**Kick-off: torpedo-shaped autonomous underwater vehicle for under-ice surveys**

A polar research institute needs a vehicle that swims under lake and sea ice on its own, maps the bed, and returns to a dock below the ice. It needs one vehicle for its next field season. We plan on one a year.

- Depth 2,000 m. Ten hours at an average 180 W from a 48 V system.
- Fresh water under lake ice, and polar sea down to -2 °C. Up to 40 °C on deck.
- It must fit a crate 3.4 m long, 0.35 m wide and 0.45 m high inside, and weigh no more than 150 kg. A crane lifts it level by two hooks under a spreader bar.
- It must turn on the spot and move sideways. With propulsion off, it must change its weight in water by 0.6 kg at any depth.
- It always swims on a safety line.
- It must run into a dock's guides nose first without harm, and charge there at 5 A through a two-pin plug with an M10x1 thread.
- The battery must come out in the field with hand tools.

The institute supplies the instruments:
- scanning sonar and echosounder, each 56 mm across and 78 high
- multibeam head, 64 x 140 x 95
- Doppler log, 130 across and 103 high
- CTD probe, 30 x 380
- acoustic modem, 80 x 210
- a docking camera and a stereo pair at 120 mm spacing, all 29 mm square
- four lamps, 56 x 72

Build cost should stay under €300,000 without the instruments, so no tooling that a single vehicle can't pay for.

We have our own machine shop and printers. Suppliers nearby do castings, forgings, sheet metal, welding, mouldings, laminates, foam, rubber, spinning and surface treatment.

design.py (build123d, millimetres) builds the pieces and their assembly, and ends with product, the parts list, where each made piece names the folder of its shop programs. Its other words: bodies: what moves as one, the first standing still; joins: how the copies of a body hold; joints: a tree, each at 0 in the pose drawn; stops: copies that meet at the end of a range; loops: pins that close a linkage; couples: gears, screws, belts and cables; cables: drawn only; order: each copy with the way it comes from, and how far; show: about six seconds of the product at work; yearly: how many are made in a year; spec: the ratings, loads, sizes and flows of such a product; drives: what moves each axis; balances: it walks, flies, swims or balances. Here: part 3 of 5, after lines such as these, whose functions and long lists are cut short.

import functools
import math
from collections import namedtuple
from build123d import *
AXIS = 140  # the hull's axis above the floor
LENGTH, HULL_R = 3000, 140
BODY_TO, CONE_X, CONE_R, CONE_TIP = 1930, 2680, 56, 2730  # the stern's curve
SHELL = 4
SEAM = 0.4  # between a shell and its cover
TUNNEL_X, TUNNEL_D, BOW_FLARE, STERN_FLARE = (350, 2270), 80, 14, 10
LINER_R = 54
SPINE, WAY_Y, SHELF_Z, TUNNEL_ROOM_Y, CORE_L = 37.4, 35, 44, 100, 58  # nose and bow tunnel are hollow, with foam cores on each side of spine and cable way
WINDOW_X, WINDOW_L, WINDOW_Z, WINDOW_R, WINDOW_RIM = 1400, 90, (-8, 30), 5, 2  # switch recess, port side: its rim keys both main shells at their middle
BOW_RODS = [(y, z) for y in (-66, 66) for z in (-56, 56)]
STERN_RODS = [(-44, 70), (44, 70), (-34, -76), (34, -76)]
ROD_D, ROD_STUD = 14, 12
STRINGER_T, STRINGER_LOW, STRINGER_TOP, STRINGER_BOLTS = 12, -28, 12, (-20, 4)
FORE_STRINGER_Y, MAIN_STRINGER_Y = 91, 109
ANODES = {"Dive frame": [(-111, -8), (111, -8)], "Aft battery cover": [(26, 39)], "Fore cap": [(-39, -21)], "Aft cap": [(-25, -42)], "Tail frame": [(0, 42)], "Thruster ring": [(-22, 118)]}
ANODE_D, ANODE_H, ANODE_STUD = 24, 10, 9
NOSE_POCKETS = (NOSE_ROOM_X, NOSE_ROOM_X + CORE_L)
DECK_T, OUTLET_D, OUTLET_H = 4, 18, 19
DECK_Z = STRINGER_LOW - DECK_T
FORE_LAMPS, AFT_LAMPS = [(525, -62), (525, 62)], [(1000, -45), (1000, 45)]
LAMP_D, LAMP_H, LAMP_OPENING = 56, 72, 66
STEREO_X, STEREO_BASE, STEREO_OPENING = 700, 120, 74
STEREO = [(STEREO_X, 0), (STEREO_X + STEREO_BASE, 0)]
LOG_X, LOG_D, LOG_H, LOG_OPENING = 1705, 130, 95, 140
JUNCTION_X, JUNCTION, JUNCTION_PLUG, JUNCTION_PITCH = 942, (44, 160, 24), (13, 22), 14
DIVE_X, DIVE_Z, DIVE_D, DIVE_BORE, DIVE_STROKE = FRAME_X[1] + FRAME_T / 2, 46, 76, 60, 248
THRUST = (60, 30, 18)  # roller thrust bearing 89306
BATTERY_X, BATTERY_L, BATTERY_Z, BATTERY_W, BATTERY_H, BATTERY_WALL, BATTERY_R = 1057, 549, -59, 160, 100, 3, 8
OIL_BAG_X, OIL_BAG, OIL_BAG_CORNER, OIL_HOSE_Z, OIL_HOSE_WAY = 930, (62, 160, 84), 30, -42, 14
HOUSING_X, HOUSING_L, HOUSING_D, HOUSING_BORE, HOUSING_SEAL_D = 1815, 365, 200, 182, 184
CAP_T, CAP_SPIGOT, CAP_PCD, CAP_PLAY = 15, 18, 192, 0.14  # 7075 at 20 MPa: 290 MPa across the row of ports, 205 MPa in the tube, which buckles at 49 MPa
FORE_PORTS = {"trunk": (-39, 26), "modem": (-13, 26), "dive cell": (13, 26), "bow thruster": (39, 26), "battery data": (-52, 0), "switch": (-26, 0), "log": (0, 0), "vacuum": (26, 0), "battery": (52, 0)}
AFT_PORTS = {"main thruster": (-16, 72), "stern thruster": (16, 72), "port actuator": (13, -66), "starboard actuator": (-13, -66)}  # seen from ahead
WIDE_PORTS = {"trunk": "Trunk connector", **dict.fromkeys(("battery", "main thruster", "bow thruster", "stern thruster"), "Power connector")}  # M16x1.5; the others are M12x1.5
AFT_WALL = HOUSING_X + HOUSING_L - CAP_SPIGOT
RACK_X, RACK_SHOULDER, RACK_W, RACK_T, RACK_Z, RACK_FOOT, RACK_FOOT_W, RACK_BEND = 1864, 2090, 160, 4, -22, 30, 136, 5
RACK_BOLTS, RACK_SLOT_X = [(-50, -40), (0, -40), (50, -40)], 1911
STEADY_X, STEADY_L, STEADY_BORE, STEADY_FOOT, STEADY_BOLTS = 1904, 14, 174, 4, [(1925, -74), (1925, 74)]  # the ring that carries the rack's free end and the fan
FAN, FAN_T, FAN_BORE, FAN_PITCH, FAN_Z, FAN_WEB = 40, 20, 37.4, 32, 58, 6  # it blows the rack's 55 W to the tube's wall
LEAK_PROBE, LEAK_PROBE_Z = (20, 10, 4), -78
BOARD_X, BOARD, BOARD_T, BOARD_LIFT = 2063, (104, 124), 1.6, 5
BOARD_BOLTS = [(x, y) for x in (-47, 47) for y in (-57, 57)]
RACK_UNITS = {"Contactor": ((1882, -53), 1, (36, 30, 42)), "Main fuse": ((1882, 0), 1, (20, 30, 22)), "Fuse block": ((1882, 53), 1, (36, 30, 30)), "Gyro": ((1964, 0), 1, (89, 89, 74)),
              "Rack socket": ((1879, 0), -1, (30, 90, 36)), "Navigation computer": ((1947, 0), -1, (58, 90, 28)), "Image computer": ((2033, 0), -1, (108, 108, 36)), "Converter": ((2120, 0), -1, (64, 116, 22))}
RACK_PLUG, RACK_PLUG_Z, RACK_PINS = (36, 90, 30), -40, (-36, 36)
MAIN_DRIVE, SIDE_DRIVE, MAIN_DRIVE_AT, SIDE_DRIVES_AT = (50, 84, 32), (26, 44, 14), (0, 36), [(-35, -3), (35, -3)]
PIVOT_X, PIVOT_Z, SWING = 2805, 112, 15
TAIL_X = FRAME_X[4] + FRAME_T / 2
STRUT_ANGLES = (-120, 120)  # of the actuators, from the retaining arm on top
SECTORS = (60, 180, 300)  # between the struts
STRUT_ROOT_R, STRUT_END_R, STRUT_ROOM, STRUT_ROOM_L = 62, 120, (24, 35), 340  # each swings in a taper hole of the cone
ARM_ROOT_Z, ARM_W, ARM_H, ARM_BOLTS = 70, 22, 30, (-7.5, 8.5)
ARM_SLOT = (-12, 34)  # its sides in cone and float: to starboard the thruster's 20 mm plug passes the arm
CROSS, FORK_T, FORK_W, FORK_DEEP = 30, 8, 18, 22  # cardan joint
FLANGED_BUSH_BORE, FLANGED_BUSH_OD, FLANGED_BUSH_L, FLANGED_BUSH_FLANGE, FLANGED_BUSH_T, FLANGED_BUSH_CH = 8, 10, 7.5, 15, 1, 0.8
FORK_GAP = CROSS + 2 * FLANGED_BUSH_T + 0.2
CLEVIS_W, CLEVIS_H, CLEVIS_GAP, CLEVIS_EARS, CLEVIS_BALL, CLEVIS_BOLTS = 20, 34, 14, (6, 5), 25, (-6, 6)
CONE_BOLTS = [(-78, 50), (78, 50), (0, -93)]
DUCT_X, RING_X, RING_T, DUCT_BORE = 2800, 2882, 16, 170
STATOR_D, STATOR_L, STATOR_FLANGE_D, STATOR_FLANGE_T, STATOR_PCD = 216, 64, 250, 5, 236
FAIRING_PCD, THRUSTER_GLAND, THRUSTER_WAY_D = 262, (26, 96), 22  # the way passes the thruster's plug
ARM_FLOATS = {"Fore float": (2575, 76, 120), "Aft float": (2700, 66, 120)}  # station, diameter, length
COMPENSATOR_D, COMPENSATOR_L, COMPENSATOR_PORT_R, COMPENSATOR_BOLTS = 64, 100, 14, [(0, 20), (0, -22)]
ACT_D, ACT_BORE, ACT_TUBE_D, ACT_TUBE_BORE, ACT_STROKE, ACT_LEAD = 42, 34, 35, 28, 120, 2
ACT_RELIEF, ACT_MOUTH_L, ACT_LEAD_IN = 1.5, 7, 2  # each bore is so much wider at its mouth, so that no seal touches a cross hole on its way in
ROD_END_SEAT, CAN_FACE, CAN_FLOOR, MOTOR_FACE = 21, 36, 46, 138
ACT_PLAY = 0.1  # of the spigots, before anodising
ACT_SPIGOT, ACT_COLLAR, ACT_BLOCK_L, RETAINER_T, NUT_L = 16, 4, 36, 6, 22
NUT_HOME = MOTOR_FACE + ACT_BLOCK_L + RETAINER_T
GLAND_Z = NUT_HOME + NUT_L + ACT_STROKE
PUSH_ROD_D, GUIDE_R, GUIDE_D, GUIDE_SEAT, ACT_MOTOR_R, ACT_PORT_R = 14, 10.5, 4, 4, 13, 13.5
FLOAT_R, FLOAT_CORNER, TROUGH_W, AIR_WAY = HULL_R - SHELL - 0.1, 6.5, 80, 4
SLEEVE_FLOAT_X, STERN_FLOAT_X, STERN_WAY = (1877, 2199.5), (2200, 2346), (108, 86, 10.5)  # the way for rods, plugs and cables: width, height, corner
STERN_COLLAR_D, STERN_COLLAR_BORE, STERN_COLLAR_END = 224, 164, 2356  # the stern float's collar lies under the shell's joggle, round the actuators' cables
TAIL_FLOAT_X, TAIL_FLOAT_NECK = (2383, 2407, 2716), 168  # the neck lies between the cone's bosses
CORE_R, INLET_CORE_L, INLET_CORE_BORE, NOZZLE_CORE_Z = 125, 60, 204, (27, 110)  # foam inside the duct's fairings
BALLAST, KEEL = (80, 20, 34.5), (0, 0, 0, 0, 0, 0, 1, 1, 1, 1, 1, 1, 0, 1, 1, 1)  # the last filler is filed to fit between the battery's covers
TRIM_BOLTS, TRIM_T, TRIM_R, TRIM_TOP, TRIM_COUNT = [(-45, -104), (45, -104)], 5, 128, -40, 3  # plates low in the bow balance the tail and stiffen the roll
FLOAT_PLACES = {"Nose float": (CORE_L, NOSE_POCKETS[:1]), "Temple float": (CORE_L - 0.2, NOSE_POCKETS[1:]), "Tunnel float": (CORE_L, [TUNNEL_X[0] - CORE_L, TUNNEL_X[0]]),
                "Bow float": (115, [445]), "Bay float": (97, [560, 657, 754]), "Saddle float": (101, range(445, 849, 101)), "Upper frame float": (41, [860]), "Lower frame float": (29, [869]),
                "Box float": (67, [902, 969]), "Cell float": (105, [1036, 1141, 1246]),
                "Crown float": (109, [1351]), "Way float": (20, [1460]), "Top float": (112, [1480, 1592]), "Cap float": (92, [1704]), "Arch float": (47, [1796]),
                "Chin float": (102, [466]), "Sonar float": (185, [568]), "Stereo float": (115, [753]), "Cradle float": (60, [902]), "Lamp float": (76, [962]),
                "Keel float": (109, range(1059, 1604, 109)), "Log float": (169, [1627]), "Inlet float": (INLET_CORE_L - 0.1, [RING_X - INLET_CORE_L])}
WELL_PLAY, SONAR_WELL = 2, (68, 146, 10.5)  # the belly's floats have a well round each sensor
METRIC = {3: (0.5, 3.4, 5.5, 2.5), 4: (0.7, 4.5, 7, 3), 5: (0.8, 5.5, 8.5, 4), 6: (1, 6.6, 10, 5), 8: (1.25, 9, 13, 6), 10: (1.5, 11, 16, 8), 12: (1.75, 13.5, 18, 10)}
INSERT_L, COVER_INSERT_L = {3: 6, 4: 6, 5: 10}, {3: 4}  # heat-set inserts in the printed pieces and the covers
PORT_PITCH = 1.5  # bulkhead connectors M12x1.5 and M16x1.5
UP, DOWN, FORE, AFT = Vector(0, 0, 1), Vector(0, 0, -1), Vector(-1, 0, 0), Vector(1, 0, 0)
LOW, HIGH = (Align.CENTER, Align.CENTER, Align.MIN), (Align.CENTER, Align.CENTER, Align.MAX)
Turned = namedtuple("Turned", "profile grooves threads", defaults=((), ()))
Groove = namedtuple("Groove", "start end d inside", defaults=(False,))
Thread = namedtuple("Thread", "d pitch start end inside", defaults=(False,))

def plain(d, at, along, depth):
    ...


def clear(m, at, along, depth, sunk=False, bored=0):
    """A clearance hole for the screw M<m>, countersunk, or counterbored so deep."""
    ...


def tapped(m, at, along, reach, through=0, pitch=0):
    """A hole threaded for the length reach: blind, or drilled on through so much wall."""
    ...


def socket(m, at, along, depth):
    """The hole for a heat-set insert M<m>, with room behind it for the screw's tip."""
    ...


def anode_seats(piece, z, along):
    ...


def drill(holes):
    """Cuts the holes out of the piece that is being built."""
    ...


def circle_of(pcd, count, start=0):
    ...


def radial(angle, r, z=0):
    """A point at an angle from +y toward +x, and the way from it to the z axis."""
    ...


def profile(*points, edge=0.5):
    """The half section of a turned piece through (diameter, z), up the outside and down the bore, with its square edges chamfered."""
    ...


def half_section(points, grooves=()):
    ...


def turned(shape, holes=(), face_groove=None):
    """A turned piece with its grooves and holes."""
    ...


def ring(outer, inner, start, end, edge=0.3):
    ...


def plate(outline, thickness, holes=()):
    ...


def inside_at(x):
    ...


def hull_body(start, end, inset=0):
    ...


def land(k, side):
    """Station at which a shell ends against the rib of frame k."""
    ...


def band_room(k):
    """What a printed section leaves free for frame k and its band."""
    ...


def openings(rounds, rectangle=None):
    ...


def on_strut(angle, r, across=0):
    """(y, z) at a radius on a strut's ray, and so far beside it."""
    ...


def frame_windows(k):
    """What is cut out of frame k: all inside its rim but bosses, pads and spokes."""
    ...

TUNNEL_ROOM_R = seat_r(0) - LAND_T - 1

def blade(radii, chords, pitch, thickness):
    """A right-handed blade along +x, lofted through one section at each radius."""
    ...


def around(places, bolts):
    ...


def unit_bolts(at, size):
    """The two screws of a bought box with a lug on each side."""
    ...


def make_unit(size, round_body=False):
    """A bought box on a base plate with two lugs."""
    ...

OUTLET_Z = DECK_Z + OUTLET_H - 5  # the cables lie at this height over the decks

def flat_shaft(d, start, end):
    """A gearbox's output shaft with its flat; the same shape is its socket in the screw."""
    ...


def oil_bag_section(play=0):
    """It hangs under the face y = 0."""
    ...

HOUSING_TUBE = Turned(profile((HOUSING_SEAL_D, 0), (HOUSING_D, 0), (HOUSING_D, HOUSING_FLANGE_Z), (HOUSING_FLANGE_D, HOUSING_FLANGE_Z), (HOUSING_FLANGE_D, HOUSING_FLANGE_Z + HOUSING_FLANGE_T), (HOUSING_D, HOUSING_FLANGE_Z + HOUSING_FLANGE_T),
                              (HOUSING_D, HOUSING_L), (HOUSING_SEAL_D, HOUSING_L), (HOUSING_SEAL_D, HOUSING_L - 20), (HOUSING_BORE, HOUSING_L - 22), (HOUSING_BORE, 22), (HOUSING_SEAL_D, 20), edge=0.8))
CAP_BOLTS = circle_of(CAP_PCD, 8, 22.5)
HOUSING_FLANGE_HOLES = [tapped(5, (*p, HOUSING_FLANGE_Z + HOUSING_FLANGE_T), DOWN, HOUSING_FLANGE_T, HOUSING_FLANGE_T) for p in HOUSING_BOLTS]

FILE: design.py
HOUSING_TUBE_HOLES = HOUSING_FLANGE_HOLES + [tapped(4, (*p, z), way, 14) for p in CAP_BOLTS for z, way in ((0, UP), (HOUSING_L, DOWN))]
CAP_SEALS = [Groove(z, z + 4.1, HOUSING_SEAL_D - 4.8) for z in (3, 9.5)]
CAP = Turned(profile((0, -CAP_T), (HOUSING_D, -CAP_T), (HOUSING_D, 0), (HOUSING_SEAL_D - CAP_PLAY, 0), (HOUSING_SEAL_D - CAP_PLAY, CAP_SPIGOT), (0, CAP_SPIGOT), edge=0.8), CAP_SEALS)
CAP_SCREW_HOLES = [clear(4, (*p, -CAP_T), UP, CAP_T) for p in CAP_BOLTS]


def cap_bolts(*units):
    """Tapped holes for boxes that stand on a cap's inside, with their lugs to the sides."""
    return [tapped(3, (y, z, CAP_SPIGOT), DOWN, 8) for at, size in units for z, y in unit_bolts(at[::-1], size)]


def cap_ports(ports):
    return [tapped(16 if name in WIDE_PORTS else 12, (*p, -CAP_T), UP, 14, CAP_T + CAP_SPIGOT, PORT_PITCH) for name, p in ports.items()]


DRIVES = [("Main drive", MAIN_DRIVE_AT, MAIN_DRIVE), *(("Side drive", p, SIDE_DRIVE) for p in SIDE_DRIVES_AT)]
CAP_HOLES = {"fore": [*CAP_SCREW_HOLES, *cap_ports(FORE_PORTS), *anode_seats("Fore cap", -CAP_T, UP), *cap_bolts(((0, RACK_PLUG_Z), RACK_PLUG))],
             "aft": [*CAP_SCREW_HOLES, *cap_ports(AFT_PORTS), *anode_seats("Aft cap", -CAP_T, UP), *(tapped(8, (*p, -CAP_T), UP, ROD_STUD - 0.5)._replace(depth=ROD_STUD + 2) for p in STERN_RODS),
                     *cap_bolts(*(drive[1:] for drive in DRIVES)), *(tapped(5, (*p, CAP_SPIGOT), DOWN, 10) for p in RACK_BOLTS)]}


def make_housing_tube():
    return turned(HOUSING_TUBE, HOUSING_TUBE_HOLES)


def make_cap(end):
    return turned(CAP, CAP_HOLES[end])


RACK_TOP = RACK_Z + RACK_T
RACK_CORNER = AFT_WALL - RACK_T - RACK_BEND
RACK_FOOT_HOLES = [clear(5, (AFT_WALL - RACK_T, y, z), AFT, RACK_T) for y, z in RACK_BOLTS]
RACK_THREADS = [tapped(3, (*p, RACK_TOP), DOWN, RACK_T, RACK_T) for p in around([(BOARD_X, 0)], BOARD_BOLTS) + STEADY_BOLTS + [p for at, _, size in RACK_UNITS.values() for p in unit_bolts(at, size)]]


def rack_outline(end):
    """The flat of the rack, as far aft as the station end. Leads pass to its underside through the slot, and beside its neck."""
    with BuildSketch() as outline:
        with Locations((RACK_X, 0)):
            RectangleRounded(RACK_SHOULDER - RACK_X, RACK_W, 4, align=(Align.MIN, Align.CENTER))
            Rectangle(end - RACK_X, RACK_FOOT_W, align=(Align.MIN, Align.CENTER))
        with Locations((RACK_SLOT_X, 0)):
            RectangleRounded(16, 96, 4, mode=Mode.SUBTRACT)
    return outline.sketch


def make_rack():
    with BuildPart() as rack:
        extrude(Pos(0, 0, RACK_Z) * rack_outline(RACK_CORNER), RACK_T)
        with BuildSketch(Plane.XZ):
            with Locations((RACK_CORNER, RACK_Z - RACK_BEND)):
                Circle(RACK_BEND + RACK_T)
                Circle(RACK_BEND, mode=Mode.SUBTRACT)
                Rectangle(20, 20, align=(Align.MIN, Align.MIN), mode=Mode.INTERSECT)
            with Locations((AFT_WALL, RACK_Z - RACK_BEND)):
                Rectangle(RACK_T, RACK_FOOT - RACK_BEND, align=(Align.MAX, Align.MAX))
        extrude(amount=RACK_FOOT_W / 2, both=True)
        drill(RACK_FOOT_HOLES + RACK_THREADS)
    return rack.part


STEADY_HOLES = [clear(3, (y, RACK_TOP + STEADY_FOOT, x - STEADY_X), (0, -1, 0), STEADY_FOOT) for x, y in STEADY_BOLTS]
FAN_BOLTS = [(u * FAN_PITCH / 2, v * FAN_PITCH / 2) for u in (-1, 1) for v in (-1, 1)]
FAN_SOCKETS = [socket(3, (y, FAN_Z + z, 0), UP, FAN_WEB) for y, z in FAN_BOLTS]
FAN_HOLES = [clear(3, (*p, FAN_T), DOWN, FAN_T) for p in FAN_BOLTS]


def make_rack_ring():
    outer = HOUSING_BORE / 2 - 0.25
    with BuildPart() as steady:
        with Locations(*[(y + math.copysign(4, y), RACK_TOP, 0) for _, y in STEADY_BOLTS]):
            Box(20, STEADY_FOOT, 2 * STEADY_L, align=(Align.CENTER, Align.MIN, Align.MIN))
        with BuildSketch():
            with Locations((0, FAN_Z + 10)):
                RectangleRounded(FAN + 4, FAN + 24, 4)
            with Locations((0, FAN_Z)):
                Circle(FAN_BORE / 2, mode=Mode.SUBTRACT)
        extrude(amount=FAN_WEB)
        Cylinder(outer - 0.6, 4 * STEADY_L, mode=Mode.INTERSECT)
        revolve(half_section(ring(2 * outer, STEADY_BORE, 0, STEADY_L, 0.5).profile), Axis.Z)
        drill(STEADY_HOLES + FAN_SOCKETS)
    return steady.part

def make_fan():
    with BuildPart() as fan:
        with BuildSketch():
            RectangleRounded(FAN, FAN, 3)
            Circle(FAN_BORE / 2, mode=Mode.SUBTRACT)
        extrude(amount=FAN_T)
        Cylinder(10, FAN_T - 2, align=LOW)
        with PolarLocations(14, 4, 45):
            Box(12, 2, 2, align=LOW)
        with Locations((0, 0, FAN_T / 2 + 1)):
            with PolarLocations(0, 5):
                add(blade((9, 13, 18), (10, 13, 15), 60, 1.2))
        drill(FAN_HOLES)
    return fan.part


def make_rack_plug():
    with BuildPart() as plug:
        add(make_unit(RACK_PLUG))
        with Locations(*[(0, y, RACK_PLUG[2]) for y in RACK_PINS]):
            Cylinder(3, 14, align=LOW)  # guide pins
    return plug.part


def make_rack_socket():
    size = RACK_UNITS["Rack socket"][2]
    with BuildPart() as jack:
        add(make_unit(size))
        drill([plain(6.6, (-size[0] / 2, y, RACK_Z - RACK_PLUG_Z), AFT, 15) for y in RACK_PINS])
    return jack.part


def make_leak_probe():
    with BuildPart() as probe:
        Box(*LEAK_PROBE, align=LOW)
    return probe.part


def make_system_board():
    with BuildPart() as board:
        with BuildSketch():
            Rectangle(*BOARD)
            with Locations(*BOARD_BOLTS):
                Circle(1.6, mode=Mode.SUBTRACT)
        extrude(amount=BOARD_T)
    return board.part


# ======================================================================== tail
def strut(angle):
    """Centres of an actuator's fore and aft ball."""
    return Vector(TAIL_X + CLEVIS_BALL, *on_strut(angle, STRUT_ROOT_R)), Vector(RING_X - CLEVIS_BALL, *on_strut(angle, STRUT_END_R))


def tangent(angle):
    return Vector(0, *on_strut(angle, 0, 1))


def strut_plane(angle):
    fore, aft = strut(angle)
    return Plane(fore, x_dir=tangent(angle), z_dir=aft - fore)


STRUT_L = (strut(0)[1] - strut(0)[0]).length
PIVOT, ARM_ROOT = Vector(PIVOT_X, 0, PIVOT_Z), Vector(TAIL_X, 0, ARM_ROOT_Z)
ARM_L, ARM_RISE = (PIVOT - ARM_ROOT).length, math.degrees(math.atan2(PIVOT_Z - ARM_ROOT_Z, PIVOT_X - TAIL_X))
ARM_PLACE = Location(ARM_ROOT, (0, -ARM_RISE, 0))
CONE_SOCKETS = [socket(5, (TAIL_X, *p), AFT, 16) for p in CONE_BOLTS]


def make_tail_cone():
    with BuildPart() as bosses:
        with BuildSketch(Plane.YZ.offset(TAIL_X)):
            for y, z in CONE_BOLTS:
                with Locations(Vector(y, z) + Vector(y, z).normalized() * 10):
                    SlotCenterToCenter(20, 16, rotation=math.degrees(math.atan2(z, y)))
        extrude(amount=24)
        add(hull_body(TAIL_X, TAIL_X + 30, 2), mode=Mode.INTERSECT)
    with BuildPart() as cone:
        add(hull_body(land(4, 1), CONE_TIP))
        add(hull_body(TAIL_X - 1, CONE_TIP, SHELL), mode=Mode.SUBTRACT)
        add(bosses.part)
        revolve(band_room(4), Axis.X, mode=Mode.SUBTRACT)
        for angle in STRUT_ANGLES:
            with Locations(strut_plane(angle)):
                add(turned(Turned(profile((0, 0), (2 * STRUT_ROOM[0], 0), (2 * STRUT_ROOM[1], STRUT_ROOM_L), (0, STRUT_ROOM_L), edge=0))), mode=Mode.SUBTRACT)
        with Locations(ARM_PLACE * Pos(20, ARM_SLOT[0], 0)):
            Box(ARM_L, ARM_SLOT[1] - ARM_SLOT[0], ARM_H + 6, align=(Align.MIN, Align.MIN, Align.CENTER), mode=Mode.SUBTRACT)
        drill(CONE_SOCKETS)
    return cone.part


FORK_OUT = FORK_GAP + 2 * FORK_T
ARM_BACK = Vector(1, 0, 0).rotate(Axis.Y, ARM_RISE)  # the hull's axis, in the arm's own frame
ARM_THREADS = [tapped(8, Vector(0, 0, z).rotate(Axis.Y, ARM_RISE), ARM_BACK, 14) for z in ARM_BOLTS]


def arm_plan():
    with BuildSketch() as plan:
        side = [(-5, ARM_W / 2), (ARM_L - 56, ARM_W / 2), (ARM_L - 34, FORK_OUT / 2), (ARM_L + ARM_H / 2, FORK_OUT / 2), (ARM_L + ARM_H / 2, FORK_GAP / 2), (ARM_L - FORK_DEEP, FORK_GAP / 2)]
        Polygon(*[(x, -y) for x, y in side], *side[::-1], align=None)
        fillet([v for v in plan.vertices() if abs(v.X - ARM_L + 56) < 0.01], 20)
        fillet([v for v in plan.vertices() if abs(v.X - ARM_L + FORK_DEEP) < 0.01], 5.5)
    return plan.sketch


def arm_side():
    lean = ARM_H / 2 * math.tan(math.radians(ARM_RISE))
    with BuildSketch(Plane.XZ) as side:
        with BuildLine():
            Polyline((ARM_L, ARM_H / 2), (lean, ARM_H / 2), (-lean, -ARM_H / 2), (ARM_L, -ARM_H / 2))
            RadiusArc((ARM_L, -ARM_H / 2), (ARM_L, ARM_H / 2), -ARM_H / 2)
        make_face()
        with Locations((ARM_L, 0)):
            Circle(FLANGED_BUSH_OD / 2, mode=Mode.SUBTRACT)
    return side.sketch


def make_retaining_arm():
    with BuildPart() as arm:
        extrude(arm_side(), FORK_OUT, both=True)
        extrude(arm_plan(), ARM_H, both=True, mode=Mode.INTERSECT)
        drill(ARM_THREADS)
    return arm.part


FORK_L, FORK_BOLTS = RING_X - PIVOT_X, (3.5, 20.5)
FORK_THREADS = [tapped(6, (FORK_L, z, 0), FORE, 13) for z in FORK_BOLTS]
FORK_BUSH_HOLE = plain(FLANGED_BUSH_OD, (0, FORK_OUT / 2, 0), (0, -1, 0), FORK_OUT)


def fork_outline():
    """x aft from the pivot, y up."""
    tip = -FORK_W / 2
    with BuildSketch() as outline:
        Polygon((tip, -FORK_OUT / 2), (FORK_DEEP + 10, -FORK_OUT / 2), (FORK_L, -FORK_OUT / 2 + 6), (FORK_L, FORK_OUT / 2 + 3), (FORK_DEEP + 10, FORK_OUT / 2), (tip, FORK_OUT / 2), (tip, FORK_GAP / 2), (FORK_DEEP, FORK_GAP / 2), (FORK_DEEP, -FORK_GAP / 2), (tip, -FORK_GAP / 2), align=None)
        fillet([v for v in outline.vertices() if v.X == FORK_DEEP], 4.5)
    return outline.sketch


def make_duct_fork():
    with BuildPart() as fork:
        extrude(fork_outline(), FORK_W / 2, both=True)
        drill([*FORK_THREADS, FORK_BUSH_HOLE])
    return fork.part


CROSS_THREADS = [tapped(6, Vector(way) * (-CROSS / 2), way, CROSS / 2, CROSS / 2) for way in ((0, 1, 0), (0, -1, 0), (0, 0, 1), (0, 0, -1))]


def cross_outline():
    with BuildSketch() as outline:
        Rectangle(CROSS, CROSS)
        chamfer(outline.vertices(), 2)
    return outline.sketch


def make_cardan_cross():
    with BuildPart() as cross:
        extrude(cross_outline(), CROSS / 2, both=True)
        drill(CROSS_THREADS)
    return cross.part


def make_shoulder_screw():
    """ISO 7379 8 x 10, with its shoulder ground to f9."""
    with BuildPart() as screw:
        revolve(half_section(profile((0, -11), (6, -11), (6, -2.6), (4.6, -2.6), (4.6, 0), (7.96, 0), (7.96, 10), (13, 10), (13, 15.5), (0, 15.5), edge=0.2)), Axis.Z)
        key_socket(4, 15.5, 3.3)
    return screw.part


def make_flanged_bush():
    with BuildPart() as bush:
        with Locations((0, 0, FLANGED_BUSH_T - FLANGED_BUSH_L)):
            Cylinder(FLANGED_BUSH_OD / 2, FLANGED_BUSH_L, align=LOW)
        chamfer(bush.edges().filter_by(GeomType.CIRCLE).sort_by(Axis.Z)[0], FLANGED_BUSH_CH, FLANGED_BUSH_CH * math.tan(math.radians(30)), reference=bush.faces().filter_by(GeomType.CYLINDER)[0])
        Cylinder(FLANGED_BUSH_FLANGE / 2, FLANGED_BUSH_T, align=LOW)
        Cylinder(FLANGED_BUSH_BORE / 2, 3 * FLANGED_BUSH_L, mode=Mode.SUBTRACT)
        rims = bush.edges().filter_by(GeomType.CIRCLE)
        chamfer(rims.group_by(Axis.Z)[-1].sort_by(SortBy.RADIUS)[0], 0.3 * FLANGED_BUSH_T)
        fillet(rims.group_by(Axis.Z)[-1].sort_by(SortBy.RADIUS)[-1], 0.2 * FLANGED_BUSH_T)
    return bush.part


CLEVIS_SIDES = (-CLEVIS_GAP / 2 - CLEVIS_EARS[0], CLEVIS_GAP / 2 + CLEVIS_EARS[1])  # the tapped ear is the thicker
CLEVIS_BOLT_HOLE = [clear(6, (CLEVIS_SIDES[1], CLEVIS_BALL, 0), FORE, CLEVIS_EARS[1])]
CLEVIS_HOLES = [*CLEVIS_BOLT_HOLE, tapped(6, (CLEVIS_SIDES[0], CLEVIS_BALL, 0), AFT, CLEVIS_EARS[0], CLEVIS_EARS[0]), *(tapped(5, (x, 0, 0), (0, 1, 0), 8.5)._replace(depth=10.2) for x in CLEVIS_BOLTS)]


def clevis_outline():
    """x along its bolt, y up from its foot."""
    with BuildSketch() as outline:
        with Locations((CLEVIS_SIDES[0], 0)):
            Rectangle(CLEVIS_GAP + sum(CLEVIS_EARS), CLEVIS_H, align=(Align.MIN, Align.MIN))
        with Locations((0, CLEVIS_BALL - 12.5)):
            RectangleRounded(CLEVIS_GAP, 40, 3.5, align=(Align.CENTER, Align.MIN), mode=Mode.SUBTRACT)
    return outline.sketch


def make_clevis():
    with BuildPart() as clevis:
        extrude(clevis_outline(), CLEVIS_W / 2, both=True)
        drill(CLEVIS_HOLES)
    return clevis.part


def make_rod_end():
    """M6 rod end: its bore runs along x and its stud along +z."""
    with BuildPart() as eye:
        Cylinder(11, 6.5, rotation=(0, 90, 0))
        with Locations((0, 0, 8)):
            Cylinder(3, 28, align=LOW)
        Sphere(7.03, mode=Mode.SUBTRACT)
    return eye.part


def make_rod_end_ball():
    with BuildPart() as ball:
        Sphere(7, rotation=(0, 90, 0))
        Cylinder(4.3, CLEVIS_GAP, rotation=(0, 90, 0))
        Cylinder(3, CLEVIS_GAP, rotation=(0, 90, 0), mode=Mode.SUBTRACT)
    return ball.part


# ---- duct, along the hull from the thruster ring's fore face
STATOR_BOLTS, INLET_BOLTS, NOZZLE_FAIRING_BOLTS = circle_of(STATOR_PCD, 6), circle_of(FAIRING_PCD, 3, 30), circle_of(FAIRING_PCD, 4, 45)
THRUSTER_RING = ring(2 * HULL_R, STATOR_D + 0.2, 0, RING_T, 0.8)
RING_BOLTS = {"fork": [clear(6, (0, PIVOT_Z + z, RING_T), DOWN, RING_T, bored=7) for z in FORK_BOLTS],
              "clevises": [clear(5, (*on_strut(a, STRUT_END_R, b), RING_T), DOWN, RING_T, bored=7) for a in STRUT_ANGLES for b in CLEVIS_BOLTS],
              "inlet": [clear(4, (*p, RING_T), DOWN, RING_T, bored=6) for p in INLET_BOLTS]}
RING_HOLES = [*(h for holes in RING_BOLTS.values() for h in holes), *(tapped(5, (*p, RING_T), DOWN, RING_T, RING_T) for p in STATOR_BOLTS),
              *(tapped(4, (*p, RING_T), DOWN, 10) for p in NOZZLE_FAIRING_BOLTS), *anode_seats("Thruster ring", 0, UP)]
INLET_L, DUCT_END = RING_X - DUCT_X, LENGTH - RING_X
INLET_SOCKETS = [socket(4, (*p, 0), DOWN, 12) for p in INLET_BOLTS]
NOZZLE_HOLES = [clear(4, (*p, DUCT_END), DOWN, DUCT_END - RING_T, bored=DUCT_END - RING_T - 8) for p in NOZZLE_FAIRING_BOLTS]
STATOR_HOLES = [clear(5, (*p, RING_T + STATOR_FLANGE_T), DOWN, STATOR_FLANGE_T) for p in STATOR_BOLTS]


def make_thruster_ring():
    return turned(THRUSTER_RING, RING_HOLES)


def make_duct_inlet():
    with BuildPart() as inlet:
        with BuildSketch(Plane.XZ):
            with BuildLine():
                Spline((HULL_R, 0), (136, -46), (118, -INLET_L), tangents=((0, -1), (-1, 0)))
                Spline((118, -INLET_L), (96, -54), (DUCT_BORE / 2, 0), tangents=((-1, 0), (0, 1)))
                Line((DUCT_BORE / 2, 0), (HULL_R, 0))
            make_face()
        revolve(axis=Axis.Z)
        with Locations((0, PIVOT_Z, 0)):  # the fork, and the cardan joint ahead of it
            Box(FORK_W + 1, 70, INLET_L + 1, align=HIGH, mode=Mode.SUBTRACT)
        with BuildSketch(Plane.XZ.offset(-PIVOT_Z)):
            with Locations((0, -INLET_L)):
                RectangleRounded(72, 62, 12)
        extrude(amount=40, both=True, mode=Mode.SUBTRACT)
        for angle in STRUT_ANGLES:
            with Locations(Location((*on_strut(angle, STRUT_END_R), 0), (0, 0, -angle))):
                with Locations((2, -18, 0)):
                    Box(44, 50, INLET_L + 1, align=(Align.CENTER, Align.MIN, Align.MAX), mode=Mode.SUBTRACT)
                with Locations((0, 0, -42)):
                    Box(62, 80, INLET_L, align=HIGH, mode=Mode.SUBTRACT)
        for angle in SECTORS:
            extrude(Rot(0, 0, angle) * inlet_core(), INLET_CORE_L, dir=DOWN, mode=Mode.SUBTRACT)
        drill([*INLET_SOCKETS, plain(THRUSTER_WAY_D, (*THRUSTER_GLAND, 0), DOWN, INLET_L), plain(ANODE_D + 3, (*ANODES["Thruster ring"][0], 0), DOWN, INLET_L)])
    return inlet.part


def make_duct_nozzle():
    with BuildPart() as nozzle:
        with BuildSketch(Plane.XZ):
            with BuildLine():
                Spline((HULL_R, RING_T), (131, 66), (106, DUCT_END - 2), tangents=((0, 1), (-0.6, 1)))
                RadiusArc((106, DUCT_END - 2), (99, DUCT_END - 2), -4)
                Spline((99, DUCT_END - 2), (DUCT_BORE / 2, STATOR_L + 0.3), tangents=((-0.4, -1), (-0.05, -1)))
                Polyline((DUCT_BORE / 2, STATOR_L + 0.3), (STATOR_D / 2 + 0.3, STATOR_L + 0.3), (STATOR_D / 2 + 0.3, RING_T + 11), (STATOR_FLANGE_D / 2 + 0.4, RING_T + 11), (STATOR_FLANGE_D / 2 + 0.4, RING_T), (HULL_R, RING_T))
            make_face()
        revolve(axis=Axis.Z)
        with BuildSketch(Plane.XZ):
            Polygon(*NOZZLE_FLOAT.profile, align=None)
            offset(amount=0.15, kind=Kind.INTERSECTION)
        revolve(axis=Axis.Z, mode=Mode.SUBTRACT)
        drill(NOZZLE_HOLES)
    return nozzle.part


ROTOR_D, ROTOR_Z = 192, (10, 54)


def make_ring_stator():
    with BuildPart() as stator:
        revolve(half_section(profile((DUCT_BORE, 0), (STATOR_D, 0), (STATOR_D, RING_T), (STATOR_FLANGE_D, RING_T), (STATOR_FLANGE_D, RING_T + STATOR_FLANGE_T), (STATOR_D, RING_T + STATOR_FLANGE_T), (STATOR_D, STATOR_L),
                                     (DUCT_BORE, STATOR_L), (DUCT_BORE, ROTOR_Z[1] + 0.15), (ROTOR_D + 0.3, ROTOR_Z[1] + 0.15), (ROTOR_D + 0.3, ROTOR_Z[0] - 0.15), (DUCT_BORE, ROTOR_Z[0] - 0.15))), Axis.Z)
        drill(STATOR_HOLES)
    return stator.part


def make_ring_rotor():
    with BuildPart() as rotor:
        revolve(half_section(ring(ROTOR_D, DUCT_BORE, *ROTOR_Z).profile), Axis.Z)
        with Locations((0, 0, sum(ROTOR_Z) / 2)):
            with PolarLocations(0, 7):
                add(blade((20, 40, 65, 87), (10, 28, 44, 54), 210, 4.5))
    return rotor.part


def arm_float_blank(name):
    _, d, long = ARM_FLOATS[name]
    return d / 2, long, d / 2 - 3  # radius, length, radius of its ends


ARM_FLOAT_SEAT = 8  # so deep it sits astride the arm


def make_arm_float(name):
    r, long, corner = arm_float_blank(name)
    with BuildPart() as body:
        Cylinder(r, long)
        fillet(body.edges().filter_by(GeomType.CIRCLE), corner)
        with Locations((0, -r + ARM_FLOAT_SEAT, 0)):
            Box(ARM_W + 0.2, 20, long, align=(Align.CENTER, Align.MAX, Align.CENTER), mode=Mode.SUBTRACT)
    return body.part


def make_tail_compensator():
    with BuildPart() as body:
        revolve(half_section(profile((0, 0), (COMPENSATOR_D, 0), (COMPENSATOR_D, COMPENSATOR_L - 8), (COMPENSATOR_D - 16, COMPENSATOR_L), (0, COMPENSATOR_L)), [Groove(40, 42, COMPENSATOR_D - 3)]), Axis.Z)
        drill([plain(4, (*p, 0), UP, 11) for p in COMPENSATOR_BOLTS])
    return body.part


# ======================================================================== tail actuator
def mouth(bore, end, inward):
    """Diameters and stations of a relieved bore, from its end inward."""
    return [(bore + ACT_RELIEF, end), (bore + ACT_RELIEF, end + inward * ACT_MOUTH_L), (bore, end + inward * (ACT_MOUTH_L + ACT_LEAD_IN))]


def spigot(bore, end, inward):
    """Those of the step that fits it."""
    d = bore - ACT_PLAY
    return [(d + ACT_RELIEF, end), (d + ACT_RELIEF, end + inward * (ACT_MOUTH_L - 0.3)), (d, end + inward * (ACT_MOUTH_L + 0.7))]


ACT_BLOCK_END = MOTOR_FACE + ACT_BLOCK_L
ACT_JOINT = MOTOR_FACE + ACT_SPIGOT  # the can's end; the tube begins a collar further on
ACT_PINS, ACT_PIN_Z = (0, 180), (ACT_JOINT - 4.5, ACT_JOINT + ACT_COLLAR + 4.5, GLAND_Z + 13.5)
ACT_SEALS = [Groove(MOTOR_FACE + 3, MOTOR_FACE + 5.1, ACT_BORE - 2.4), Groove(ACT_BLOCK_END - 5.1, ACT_BLOCK_END - 3, ACT_BORE - 2.4)]
ACT_BEARING_Z = ACT_BLOCK_END - 10.1  # two 6800 bearings, with end play under the retainer
ACT_SPACER, ACT_NUT_ROOM = 3, 20  # the lock nut KM0 goes on from the motor's side
ACT_MOTOR_BOLTS = [(-ACT_MOTOR_R, 0), (ACT_MOTOR_R, 0)]
GUIDES = [(0, -GUIDE_R), (0, GUIDE_R)]
OIL_WAY, OIL_WAY_D = circle_of(25, 1, 45)[0], 3  # joins the motor's room to the screw's; its countersink opens past the motor's rim
MOTOR_CAN = Turned(profile((0, ROD_END_SEAT), (14, ROD_END_SEAT), (14, CAN_FACE), (ACT_D, CAN_FACE), (ACT_D, ACT_JOINT), *mouth(ACT_BORE, ACT_JOINT, -1), (ACT_BORE, CAN_FLOOR), (0, CAN_FLOOR)))
MOTOR_CAN_PINS = [clear(3, *radial(a, ACT_D / 2, ACT_PIN_Z[0]), 4.5, sunk=True) for a in ACT_PINS]
MOTOR_CAN_HOLES = [tapped(6, (0, 0, ROD_END_SEAT), UP, 17), *MOTOR_CAN_PINS, *(tapped(6, (0, s * ACT_PORT_R, CAN_FACE), UP, CAN_FLOOR - CAN_FACE, CAN_FLOOR - CAN_FACE) for s in (-1, 1))]
ACT_BLOCK = Turned(profile((ACT_NUT_ROOM, MOTOR_FACE), (ACT_BORE - ACT_PLAY, MOTOR_FACE), *spigot(ACT_BORE, ACT_JOINT, -1)[::-1], (ACT_D, ACT_JOINT), (ACT_D, ACT_JOINT + ACT_COLLAR),
                           *spigot(ACT_BORE, ACT_JOINT + ACT_COLLAR, 1), (ACT_BORE - ACT_PLAY, ACT_BLOCK_END),
                           (19, ACT_BLOCK_END), (19, ACT_BEARING_Z), (16, ACT_BEARING_Z), (16, ACT_BEARING_Z - 2), (ACT_NUT_ROOM, ACT_BEARING_Z - 2), edge=0.4), ACT_SEALS)
ACT_BLOCK_HOLES = [plain(OIL_WAY_D, (*OIL_WAY, MOTOR_FACE), UP, ACT_BLOCK_L)._replace(sink=11),
                   *(clear(3, (*p, ACT_BLOCK_END), DOWN, ACT_BLOCK_L) for p in ACT_MOTOR_BOLTS), *(tapped(3, *radial(a, (ACT_BORE + ACT_RELIEF) / 2, z), 5.5)._replace(depth=6.3) for a in ACT_PINS for z in ACT_PIN_Z[:2])]
RETAINER = ring(ACT_BORE - 0.4, 14, ACT_BLOCK_END, NUT_HOME)
RETAINER_SCREW_HOLES = [clear(3, (*p, NUT_HOME), DOWN, RETAINER_T, bored=3.2) for p in ACT_MOTOR_BOLTS]
RETAINER_HOLES = RETAINER_SCREW_HOLES + [plain(d, (*p, NUT_HOME), DOWN, RETAINER_T) for d, p in zip((OIL_WAY_D, GUIDE_D + 0.1, GUIDE_D + 0.1), (OIL_WAY, *GUIDES))]
TUBE_END = GLAND_Z + 18
SCREW_TUBE = Turned(profile((ACT_D, ACT_JOINT + ACT_COLLAR), (ACT_D, NUT_HOME + 6), (ACT_TUBE_D, NUT_HOME + 80), (ACT_TUBE_D, TUBE_END), *mouth(ACT_TUBE_BORE, TUBE_END, -1),
                            (ACT_TUBE_BORE, NUT_HOME + 1), (ACT_BORE, NUT_HOME + 1), *mouth(ACT_BORE, ACT_JOINT + ACT_COLLAR, 1)[::-1]))
SCREW_TUBE_PINS = [clear(3, *radial(a, d / 2, z), wall, sunk=True) for d, z, wall in ((ACT_D, ACT_PIN_Z[1], 4.5), (ACT_TUBE_D, ACT_PIN_Z[2], 3.5)) for a in ACT_PINS]
GLAND_SEALS = [Groove(GLAND_Z + 5.5, GLAND_Z + 7.6, ACT_TUBE_BORE - 2.4), Groove(TUBE_END + 1, TUBE_END + 3.7, PUSH_ROD_D + 3.3, True)]
GLAND = Turned(profile((PUSH_ROD_D + 0.1, GLAND_Z), (ACT_TUBE_BORE - ACT_PLAY, GLAND_Z), *spigot(ACT_TUBE_BORE, TUBE_END, -1)[::-1], (ACT_TUBE_D, TUBE_END), (ACT_TUBE_D, TUBE_END + 5),
                       (ACT_TUBE_BORE, TUBE_END + 8), (PUSH_ROD_D + 0.1, TUBE_END + 8), edge=0.4), GLAND_SEALS)
BLEED_HOLE = tapped(3, (10.8, 0, TUBE_END + 8), DOWN, 5, TUBE_END + 8 - GLAND_Z)  # stood on its motor, the actuator fills from the hose until oil comes here
GLAND_HOLES = [BLEED_HOLE, *(plain(GUIDE_D + 0.1, (*p, GLAND_Z), UP, GUIDE_SEAT) for p in GUIDES), *(tapped(3, *radial(a, (ACT_TUBE_BORE + ACT_RELIEF) / 2, ACT_PIN_Z[2]), 4.7)._replace(depth=5.7) for a in ACT_PINS)]
GUIDE_L = GLAND_Z + GUIDE_SEAT - ACT_BLOCK_END - 0.2
NUT_Z = NUT_HOME + ACT_STROKE / 2  # with the duct straight
PUSH_ROD_Z, PUSH_ROD_END = NUT_Z + 12, round(STRUT_L - ROD_END_SEAT, 2)
PUSH_ROD = Turned(profile((10.5, PUSH_ROD_Z), (PUSH_ROD_D, PUSH_ROD_Z), (PUSH_ROD_D, PUSH_ROD_END), (0, PUSH_ROD_END), (0, PUSH_ROD_Z + 123), (10.5, PUSH_ROD_Z + 123)),
                  [Groove(PUSH_ROD_Z + 10, PUSH_ROD_Z + 12, 12.7)], [Thread(PUSH_ROD_D, 1, PUSH_ROD_Z, PUSH_ROD_Z + 10)])
PUSH_ROD_HOLES = [tapped(6, (0, 0, PUSH_ROD_END), DOWN, 17), plain(2.5, (PUSH_ROD_D / 2, 0, PUSH_ROD_Z + 15), FORE, PUSH_ROD_D)]  # the cross hole lets oil in and out as the screw moves


def make_motor_can():
    return turned(MOTOR_CAN, MOTOR_CAN_HOLES)


def make_bearing_block():
    return turned(ACT_BLOCK, ACT_BLOCK_HOLES)


def make_retainer():
    return turned(RETAINER, RETAINER_HOLES)


def make_screw_tube():
    return turned(SCREW_TUBE, SCREW_TUBE_PINS)


def make_gland():
    return turned(GLAND, GLAND_HOLES)


def make_guide_rod():
    return turned(ring(GUIDE_D, 0, 0, GUIDE_L, 0))


def make_push_rod():
    """Its thread goes into the nut with thread lock."""
    return turned(PUSH_ROD, PUSH_ROD_HOLES)


def make_lead_screw():
    tip = GLAND_Z - NUT_L + 12
    with BuildPart() as screw:
        revolve(half_section(profile((0, MOTOR_FACE + 4), (10, MOTOR_FACE + 4), (10, ACT_BEARING_Z + 10), (12.6, ACT_BEARING_Z + 10), (12.6, ACT_BLOCK_END + 4), (8, ACT_BLOCK_END + 4), (8, tip), (0, tip), edge=0.3)), Axis.Z)
        add(flat_shaft(6, MOTOR_FACE, MOTOR_FACE + 17), mode=Mode.SUBTRACT)
    return screw.part


def make_lead_nut():
    with BuildPart() as nut:
        revolve(half_section(profile((8.1, 0), (ACT_TUBE_BORE - 0.6, 0), (ACT_TUBE_BORE - 0.6, NUT_L), (PUSH_ROD_D, NUT_L), (PUSH_ROD_D, 12), (8.1, 12), edge=0.3)), Axis.Z)
        with BuildSketch():
            with PolarLocations(GUIDE_R + 3, 2, 90):
                SlotCenterToCenter(6, GUIDE_D + 0.1)
        extrude(amount=NUT_L, mode=Mode.SUBTRACT)
    return nut.part


# ======================================================================== floats
def float_outline(side, r=FLOAT_R, whole=True):
    """The hull's section inside the shell, cut to the polygon whose starboard corners are given; inner corners suit the cutter."""
    corners = side + [(-y, z) for y, z in side[::-1] if y] if whole else side
    with BuildSketch() as room:
        Polygon(*corners, align=None)
    turns = zip(corners[-1:] + corners, corners, corners[1:] + corners[:1])
    hollow = [Vector(b) for a, b, c in turns if (Vector(b) - Vector(a)).cross(Vector(c) - Vector(b)).Z < 0]
    with BuildSketch() as outline:
        add(room.sketch)
        if hollow:
            fillet([v for v in outline.vertices() if any((Vector(v) - p).length < 0.01 for p in hollow)], FLOAT_CORNER)
        Circle(r, mode=Mode.INTERSECT)
    return outline.sketch


def less_circle(outline, r, z=0):
    with BuildSketch() as cut:
        add(outline)
        with Locations((0, z)):
            Circle(r, mode=Mode.SUBTRACT)
    return cut.sketch


def less_slots(outline, wide, ends, turn=0):
    """Less slots with their round ends about the given points, open downward or, turned, upward."""
    with BuildSketch() as cut:
        add(outline)
        with Locations(*[(y, z + (FAR if turn else -FAR)) for y, z in ends]):
            SlotCenterToCenter(2 * FAR, wide, rotation=90, mode=Mode.SUBTRACT)
    return cut.sketch


FAR = HULL_R + 10
BELLY_Z, SKIRT_Z = DECK_Z - 1, STRINGER_LOW + 0.5  # top of the shells' floats; bottom of the covers', which reach past the seam and keep it in line
KEEL_Z = BATTERY_Z - BATTERY_H / 2 - 0.8  # top of the ballast
CABLE_ROOF, BOX_ROOF = OUTLET_Z + 6, STRINGER_LOW + JUNCTION[2] + 1
CHANNEL_Y, CHANNEL_Z, LID_Y, LID_Z = 52, 4, BATTERY_W / 2 + 4, BATTERY_Z + BATTERY_H / 2 + 3  # the cables' channel over the battery, and room for its covers
OVER_BATTERY = [(CHANNEL_Y, CHANNEL_Z), (CHANNEL_Y, LID_Z), (LID_Y, LID_Z), (LID_Y, SKIRT_Z)]


def cover_float(under, stringer=MAIN_STRINGER_Y, r=FLOAT_R, port=()):
    """Its starboard underside is given, and the corners to port if they differ. It stands astride the stringers, and air runs to the vents over its flat top."""
    side = [*under, (FAR, SKIRT_Z), (FAR, r - AIR_WAY)]
    return less_slots(float_outline([*side, (port[0][0], r - AIR_WAY), *port] if port else side, r, not port), STRINGER_T + 1, [(s * stringer, STRINGER_TOP) for s in (-1, 1)])


def over_deck(stringer, roof, r=FLOAT_R):
    return with_trough(cover_float([(stringer + 3, roof), (stringer + 3, SKIRT_Z)], stringer, r))


def with_trough(outline):
    return less_slots(outline, TROUGH_W, [(0, DIVE_Z)])


def beside(inboard, top, r=FLOAT_R, bottom=-FAR, outboard=FAR):
    """The starboard part of the hull's section outside of inboard."""
    return float_outline([(inboard, bottom), (outboard, bottom), (outboard, top), (inboard, top)], r, False)


def under_deck(r=FLOAT_R):
    """Water drains under its flat bottom."""
    return float_outline([(FAR, AIR_WAY - FLOAT_R), (FAR, BELLY_Z)], r)


def in_frame(outline):
    """What the mid frame's window holds of an outline."""
    with BuildSketch() as plug:
        add(max(frame_windows(2).faces(), key=lambda window: window.area))
        offset(amount=-0.1)
        add(outline, mode=Mode.INTERSECT)
    return plug.sketch


FLOATS = {"Nose float": lambda: beside(SPINE + 0.1, FAR, inside_at(NOSE_POCKETS[0])),
          "Temple float": lambda: beside(SPINE + 0.1, FAR, inside_at(NOSE_POCKETS[1])),
          "Tunnel float": lambda: less_slots(beside(WAY_Y, FAR, TUNNEL_ROOM_R - 0.1, SHELF_Z + 0.1, TUNNEL_ROOM_Y - 0.1), ROD_D + 5, [(BOW_RODS[-1][0], BOW_RODS[-1][1] - 2)]),
          "Bow float": lambda: over_deck(FORE_STRINGER_Y, CABLE_ROOF, inside_at(445)),
          "Bay float": lambda: over_deck(FORE_STRINGER_Y, CABLE_ROOF),
          "Saddle float": lambda: less_circle(float_outline([(TROUGH_W / 2 - 0.5, CABLE_ROOF), (TROUGH_W / 2 - 0.5, DIVE_Z - 14)]), DIVE_D / 2 + 0.1, DIVE_Z),
          "Upper frame float": lambda: in_frame(beside(0, FAR, bottom=STRINGER_TOP + 9)), "Lower frame float": lambda: in_frame(under_deck()),
          "Box float": lambda: over_deck(MAIN_STRINGER_Y, BOX_ROOF),
          "Cell float": lambda: with_trough(cover_float(OVER_BATTERY)),
          "Crown float": lambda: cover_float(OVER_BATTERY, port=[(-FAR, WINDOW_Z[1] + 4), (-24, WINDOW_Z[1] + 4), (-24, CHANNEL_Z)]),
          "Way float": lambda: cover_float(OVER_BATTERY, port=[(27, CHANNEL_Z)]),
          "Top float": lambda: cover_float(OVER_BATTERY),
          "Cap float": lambda: cover_float([(68, 40), (68, SKIRT_Z)]),
          "Arch float": lambda: less_circle(float_outline([(FAR, 0.5 - STRINGER_LOW), (FAR, FLOAT_R - AIR_WAY)]), HOUSING_D / 2 + 0.5),
          "Chin float": lambda: under_deck(inside_at(466)), "Sonar float": lambda: under_deck(inside_at(568)), "Stereo float": under_deck, "Log float": under_deck,
          "Cradle float": lambda: under_deck() - Pos(0, DECK_Z) * oil_bag_section(1), "Lamp float": lambda: less_slots(under_deck(), OIL_HOSE_WAY, [(0, OIL_HOSE_Z)], 180),
          "Keel float": lambda: beside(BATTERY_W / 2 + 0.5, STRINGER_LOW - 0.5),
          "Inlet float": lambda: inlet_core(0.1)}
WELLS = {"Chin float": [(LAMP_OPENING, FORE_LAMPS)], "Sonar float": [(STEREO_OPENING, STEREO[:1])], "Stereo float": [(STEREO_OPENING, STEREO[1:])], "Lamp float": [(LAMP_OPENING, AFT_LAMPS)], "Log float": [(LOG_OPENING, [(LOG_X, 0)])]}


def float_wells(name):
    """Their plan, on the float's flat top."""
    plan = openings([(d + WELL_PLAY, places) for d, places in WELLS[name]], SONAR_WELL if name == "Sonar float" else None)
    return Plane((0, BELLY_Z, -FLOAT_PLACES[name][1][0]), x_dir=UP, z_dir=(0, 1, 0)) * plan


def make_float(name):
    with BuildPart() as block:
        extrude(FLOATS[name](), FLOAT_PLACES[name][0], dir=UP)
        if name in WELLS:
            extrude(float_wells(name), HULL_R, dir=(0, -1, 0), mode=Mode.SUBTRACT)
    return block.part


def under_skin(start, end, parts, play=0):
    """Diameters and stations of a float that is turned to the hull's inside."""
    return [(round(2 * (inside_at(x) - play), 1), x) for x in (round(start + (end - start) * k / parts, 1) for k in range(parts + 1))]


SLEEVE_FLOAT = Turned(profile((HOUSING_D + 0.2, SLEEVE_FLOAT_X[0]), *under_skin(*SLEEVE_FLOAT_X, 6, 0.2), (HOUSING_D + 0.2, SLEEVE_FLOAT_X[1]), edge=0))

STERN_FLOAT = Turned(profile((0, STERN_FLOAT_X[0]), *under_skin(*STERN_FLOAT_X, 5), (STERN_COLLAR_D, STERN_FLOAT_X[1]), (STERN_COLLAR_D, STERN_COLLAR_END),
                             (STERN_COLLAR_BORE, STERN_COLLAR_END), (STERN_COLLAR_BORE, STERN_FLOAT_X[1]), (0, STERN_FLOAT_X[1]), edge=0))
STERN_TROUGH_R = LINER_R + 4.4
TAIL_FLOAT = Turned(profile((COMPENSATOR_D + 2, TAIL_FLOAT_X[0]), (TAIL_FLOAT_NECK, TAIL_FLOAT_X[0]), (TAIL_FLOAT_NECK, TAIL_FLOAT_X[1]), *under_skin(TAIL_FLOAT_X[1], CONE_X - 1, 7), (82, 2700), (52, TAIL_FLOAT_X[2]), (0, TAIL_FLOAT_X[2]),
                            (0, TAIL_X + COMPENSATOR_L + 3), (COMPENSATOR_D + 2, TAIL_X + COMPENSATOR_L + 3), edge=0))
SLOT_RUN = 15
# a slot for each strut: radius and rise of its floor at the frame, and its sides SLOT_RUN ahead of there and STRUT_ROOM_L aft
TAIL_SLOTS = {0: (ARM_ROOT_Z - ARM_H / 2 - 1, 5.5, ARM_SLOT, ARM_SLOT), **{a: (36, 5, (-25, 25), (-33, 33)) for a in STRUT_ANGLES}}
NOZZLE_CORE = [(STATOR_D + 0.6, NOZZLE_CORE_Z[0]), (2 * CORE_R, NOZZLE_CORE_Z[0]), (2 * CORE_R, 72), (236, 91), (214, NOZZLE_CORE_Z[1]), (200, NOZZLE_CORE_Z[1]), (186, 89), (177, STATOR_L + 0.3), (STATOR_D + 0.6, STATOR_L + 0.3)]
NOZZLE_FLOAT = Turned(profile(*NOZZLE_CORE, edge=0))


def make_sleeve_float():
    return turned(SLEEVE_FLOAT)


def stern_way():
    with BuildSketch() as way:
        RectangleRounded(STERN_WAY[0], 2 * STERN_WAY[1], STERN_WAY[2])
    return way.sketch


def make_stern_float():
    """It sits astride the stern rods and the tunnel."""
    with BuildPart() as half:
        revolve(half_section(STERN_FLOAT.profile), Axis.Z)
        split(bisect_by=Plane.ZX.offset(SEAM / 2))
        extrude(stern_way(), STERN_COLLAR_END, mode=Mode.SUBTRACT)
        with Locations(Location((0, 0, TUNNEL_X[1]), (0, 90, 0))):
            Cylinder(STERN_TROUGH_R, 2 * HULL_R, mode=Mode.SUBTRACT)
    return half.part


def tail_slot(angle):
    """The floor of a slot, and its outline there: x runs aft along it."""
    r, rise, fore, aft = TAIL_SLOTS[angle]
    floor = Plane(Rot(0, 0, -angle) * Plane((0, r, TAIL_X), x_dir=UP, z_dir=(0, 1, 0)).location * Rot(0, -rise, 0))
    with BuildSketch(floor) as outline:
        Polygon((-SLOT_RUN, fore[0]), (STRUT_ROOM_L, aft[0]), (STRUT_ROOM_L, aft[1]), (-SLOT_RUN, fore[1]), align=None)
    return floor, outline.sketch


def make_tail_float():
    with BuildPart() as cone:
        revolve(half_section(TAIL_FLOAT.profile), Axis.Z)
        for angle in TAIL_SLOTS:
            extrude(tail_slot(angle)[1], HULL_R, mode=Mode.SUBTRACT)
    return cone.part


def inlet_core(play=0):
    """Between two of the tail's three struts."""
    root = (39 + play) / math.sin(math.radians(60))
    return less_circle(float_outline([(0, root), (FAR, root + FAR / math.tan(math.radians(60)))], CORE_R - play), INLET_CORE_BORE / 2 + play)


def make_nozzle_float():
    return turned(NOZZLE_FLOAT)


def trim_weight_outline():
    with BuildSketch() as outline:
        Circle(TRIM_R)
        with Locations((0, TRIM_TOP)):
            Rectangle(2 * TRIM_R, TRIM_R, align=(Align.CENTER, Align.MAX), mode=Mode.INTERSECT)
        fillet(outline.vertices().group_by(Axis.Y)[-1], 5)
    return outline.sketch


TRIM_HOLES = [clear(6, (*p, TRIM_T), DOWN, TRIM_T) for p in TRIM_BOLTS]


def make_trim_weight():
    return plate(trim_weight_outline(), TRIM_T, TRIM_HOLES)


def ballast_outline():
    with BuildSketch() as outline:
        Rectangle(*BALLAST[:2])
    return outline.sketch


def make_ballast():
    """Bars and fillers lie in the main shell, shut in by the battery's tube, rods and covers."""
    return plate(ballast_outline(), BALLAST[2])


# ======================================================================== standard parts
def key_socket(key, top, deep):
    add(Solid.extrude(Face(Wire.make_polygon([(*p, top) for p in circle_of(key / math.cos(math.pi / 6), 6)])), (0, 0, -deep)), mode=Mode.SUBTRACT)


@functools.cache
def make_screw(standard, m, long):
    pitch, _, head, key = METRIC[m]
    tip = [(0, -long), (m - pitch, -long), (m, pitch / 2 - long)]
    with BuildPart() as screw:
        if standard == "ISO4762":
            revolve(half_section(profile(*tip, (m, 0), (head, 0), (head, 0.9 * m), (head - 0.2 * m, m), (0, m), edge=0)), Axis.Z)
            key_socket(key, m, 0.55 * m)
        elif standard == "ISO7380":
            revolve(half_section(profile(*tip, (m, 0), (1.75 * m, 0), (1.75 * m, 0.1 * m), (1.45 * m, 0.35 * m), (0.9 * m, 0.55 * m), (0, 0.55 * m), edge=0)), Axis.Z)
            key_socket(0.66 * m, 0.55 * m, 0.35 * m)
        elif standard == "ISO10642":
            revolve(half_section(profile(*tip, (m, -0.62 * m), (2.24 * m, 0), (0, 0), edge=0)), Axis.Z)
            key_socket(0.65 * m, 0, 0.4 * m)
        else:
            revolve(half_section(profile(*tip, (m, 0), (0, 0), edge=0)), Axis.Z)
            key_socket(m / 2, 0, 0.4 * m)
    return screw.part


def make_nut(m, flats, high):
    with BuildPart() as nut:
        with BuildSketch():
            RegularPolygon(flats / 2, 6, major_radius=False)
            Circle(m / 2, mode=Mode.SUBTRACT)
        extrude(amount=high)
    return nut.part


def make_insert(m, lengths=INSERT_L):
    return turned(ring(m + 1, m, -lengths[m], 0, 0))


def make_ring(outer, inner, wide, edge=0.3):
    return turned(ring(outer, inner, 0, wide, edge))


def make_o_ring(bore, cord):
    """NBR, 90 Shore A."""
    with BuildPart() as seal:
        Torus((bore + cord) / 2, cord / 2)
    return seal.part


def make_connector(m, flats):
    """Bulkhead connector with its face seal and its mated plug."""
    with BuildPart() as connector:
        revolve(half_section(profile((0, -12), (m, -12), (m, 0), (m + 4, 0), (m + 4, 24), (m - 3, 32), (0, 32), edge=0)), Axis.Z)
        with BuildSketch():
            RegularPolygon(flats / 2, 6, major_radius=False)
        extrude(amount=7)
    return connector.part


def make_port_plug():
    """DIN 908 M12x1.5."""
    with BuildPart() as plug:
        revolve(half_section(profile((0, -12), (12, -12), (12, 0), (17, 0), (17, 3), (0, 3))), Axis.Z)
        key_socket(6, 3, 7)
    return plug.part


def make_anode():
    return turned(Turned(profile((0, -ANODE_STUD), (6, -ANODE_STUD), (6, 0), (ANODE_D, 0), (ANODE_D - 2, ANODE_H), (0, ANODE_H))))


def make_angled_connector():
    return turned(Turned(profile((0, -11), (12, -11), (12, 0), (OUTLET_D, 0), (OUTLET_D, OUTLET_H), (0, OUTLET_H))))


def make_nipple():
    with BuildPart() as nipple:
        revolve(half_section(profile((0, -8), (6, -8), (6, 0), (7, 0), (7, 10), (0, 10), edge=0)), Axis.Z)
        with BuildSketch():
            RegularPolygon(4.5, 6, major_radius=False)
        extrude(amount=4)
    return nipple.part


EYE_SHANK = 13


def make_eye_bolt():
    """DIN 580 M8: each of the two bears 140 kg straight up, under a spreader bar."""
    with BuildPart() as eye:
        revolve(half_section(profile((0, -EYE_SHANK), (8, -EYE_SHANK), (8, 0), (20, 0), (20, 2.7), (6, 6), (0, 6), edge=0)), Axis.Z)
        with Locations(Location((0, 0, 18), (90, 0, 0))):
            Torus(14, 4)
    return eye.part


def make_thrust_race():
    return turned(ring(THRUST[0], THRUST[1] + 2, THRUST[2] / 2, THRUST[2]))


def make_thrust_rollers():
    return turned(ring(THRUST[0] - 0.4, THRUST[1], 0, THRUST[2] / 2))


def make_lock_nut(m, d, high, face):
    """DIN 981; it bears on the diameter face."""
    with BuildPart() as nut:
        revolve(half_section(profile((m, 0), (face, 0), (d, (d - face) / 2 * math.tan(math.radians(30))), (d, high), (m, high), edge=0)), Axis.Z)
        with PolarLocations(d / 2, 4):
            Box(4, 3 if m < 12 else 4, high, align=LOW, mode=Mode.SUBTRACT)
    return nut.part


# ======================================================================== placing
HEADING = 90
LIFT = Pos(0, 0, AXIS) * Rot(0, 0, HEADING)
PORT, STARBOARD = Vector(0, -1, 0), Vector(0, 1, 0)
HOME, OVER = Location(), Rot(180, 0, 0)
PLACES, BODIES, JOINS = {}, {"hull": []}, []
SCREWS = {"Cap screw": "ISO4762", "Thread lock screw": "ISO4762", "Countersunk screw": "ISO10642", "Set screw": "ISO4026", "Thread lock set screw": "ISO4026", "Button screw": "ISO7380"}


def facing_fore(x, y=0, z=0):
    return Plane((x, y, z), x_dir=PORT, z_dir=FORE).location


def point(place, *at):
    return (place * Pos(*at)).position


def own(place, way):
    """A way in a piece's own frame, as the hull sees it."""
    return point(place, *way) - place.position


def listed(vector):
    return [round(v, 4) + 0.0 for v in vector]


def world(at):
    return listed(point(LIFT, *at))


def toward(way):
    return listed(own(LIFT, way))


def moves(ways):
    if len(ways) == 1:
        return {"from": toward(ways[0].normalized()), "travel": round(ways[0].length, 1)}
    return {"path": [toward(way) for way in ways]} if ways else {}


def put(piece, places, *ways, body="hull", join=None, **more):
    """A step of the assembly: copies of a piece go to their places; the ways lead from there outward."""
    places = places if isinstance(places, list) else [places]
    known = PLACES.setdefault(piece, [])
    names = [f"{piece}-{len(known) + k + 1}" for k in range(len(places))]
    known += places
    BODIES.setdefault(body, []).extend(names)
    if join:
        JOINS.extend([name, join[1], join[0]] for name in names)
    return [{"put": names, **moves(ways), **more}]


def last(piece, back=0):
    return f"{piece}-{len(PLACES[piece]) - back}"


def together(steps, *ways):
    return [{"put": [name for step in steps for name in step["put"]], **moves(ways)}]
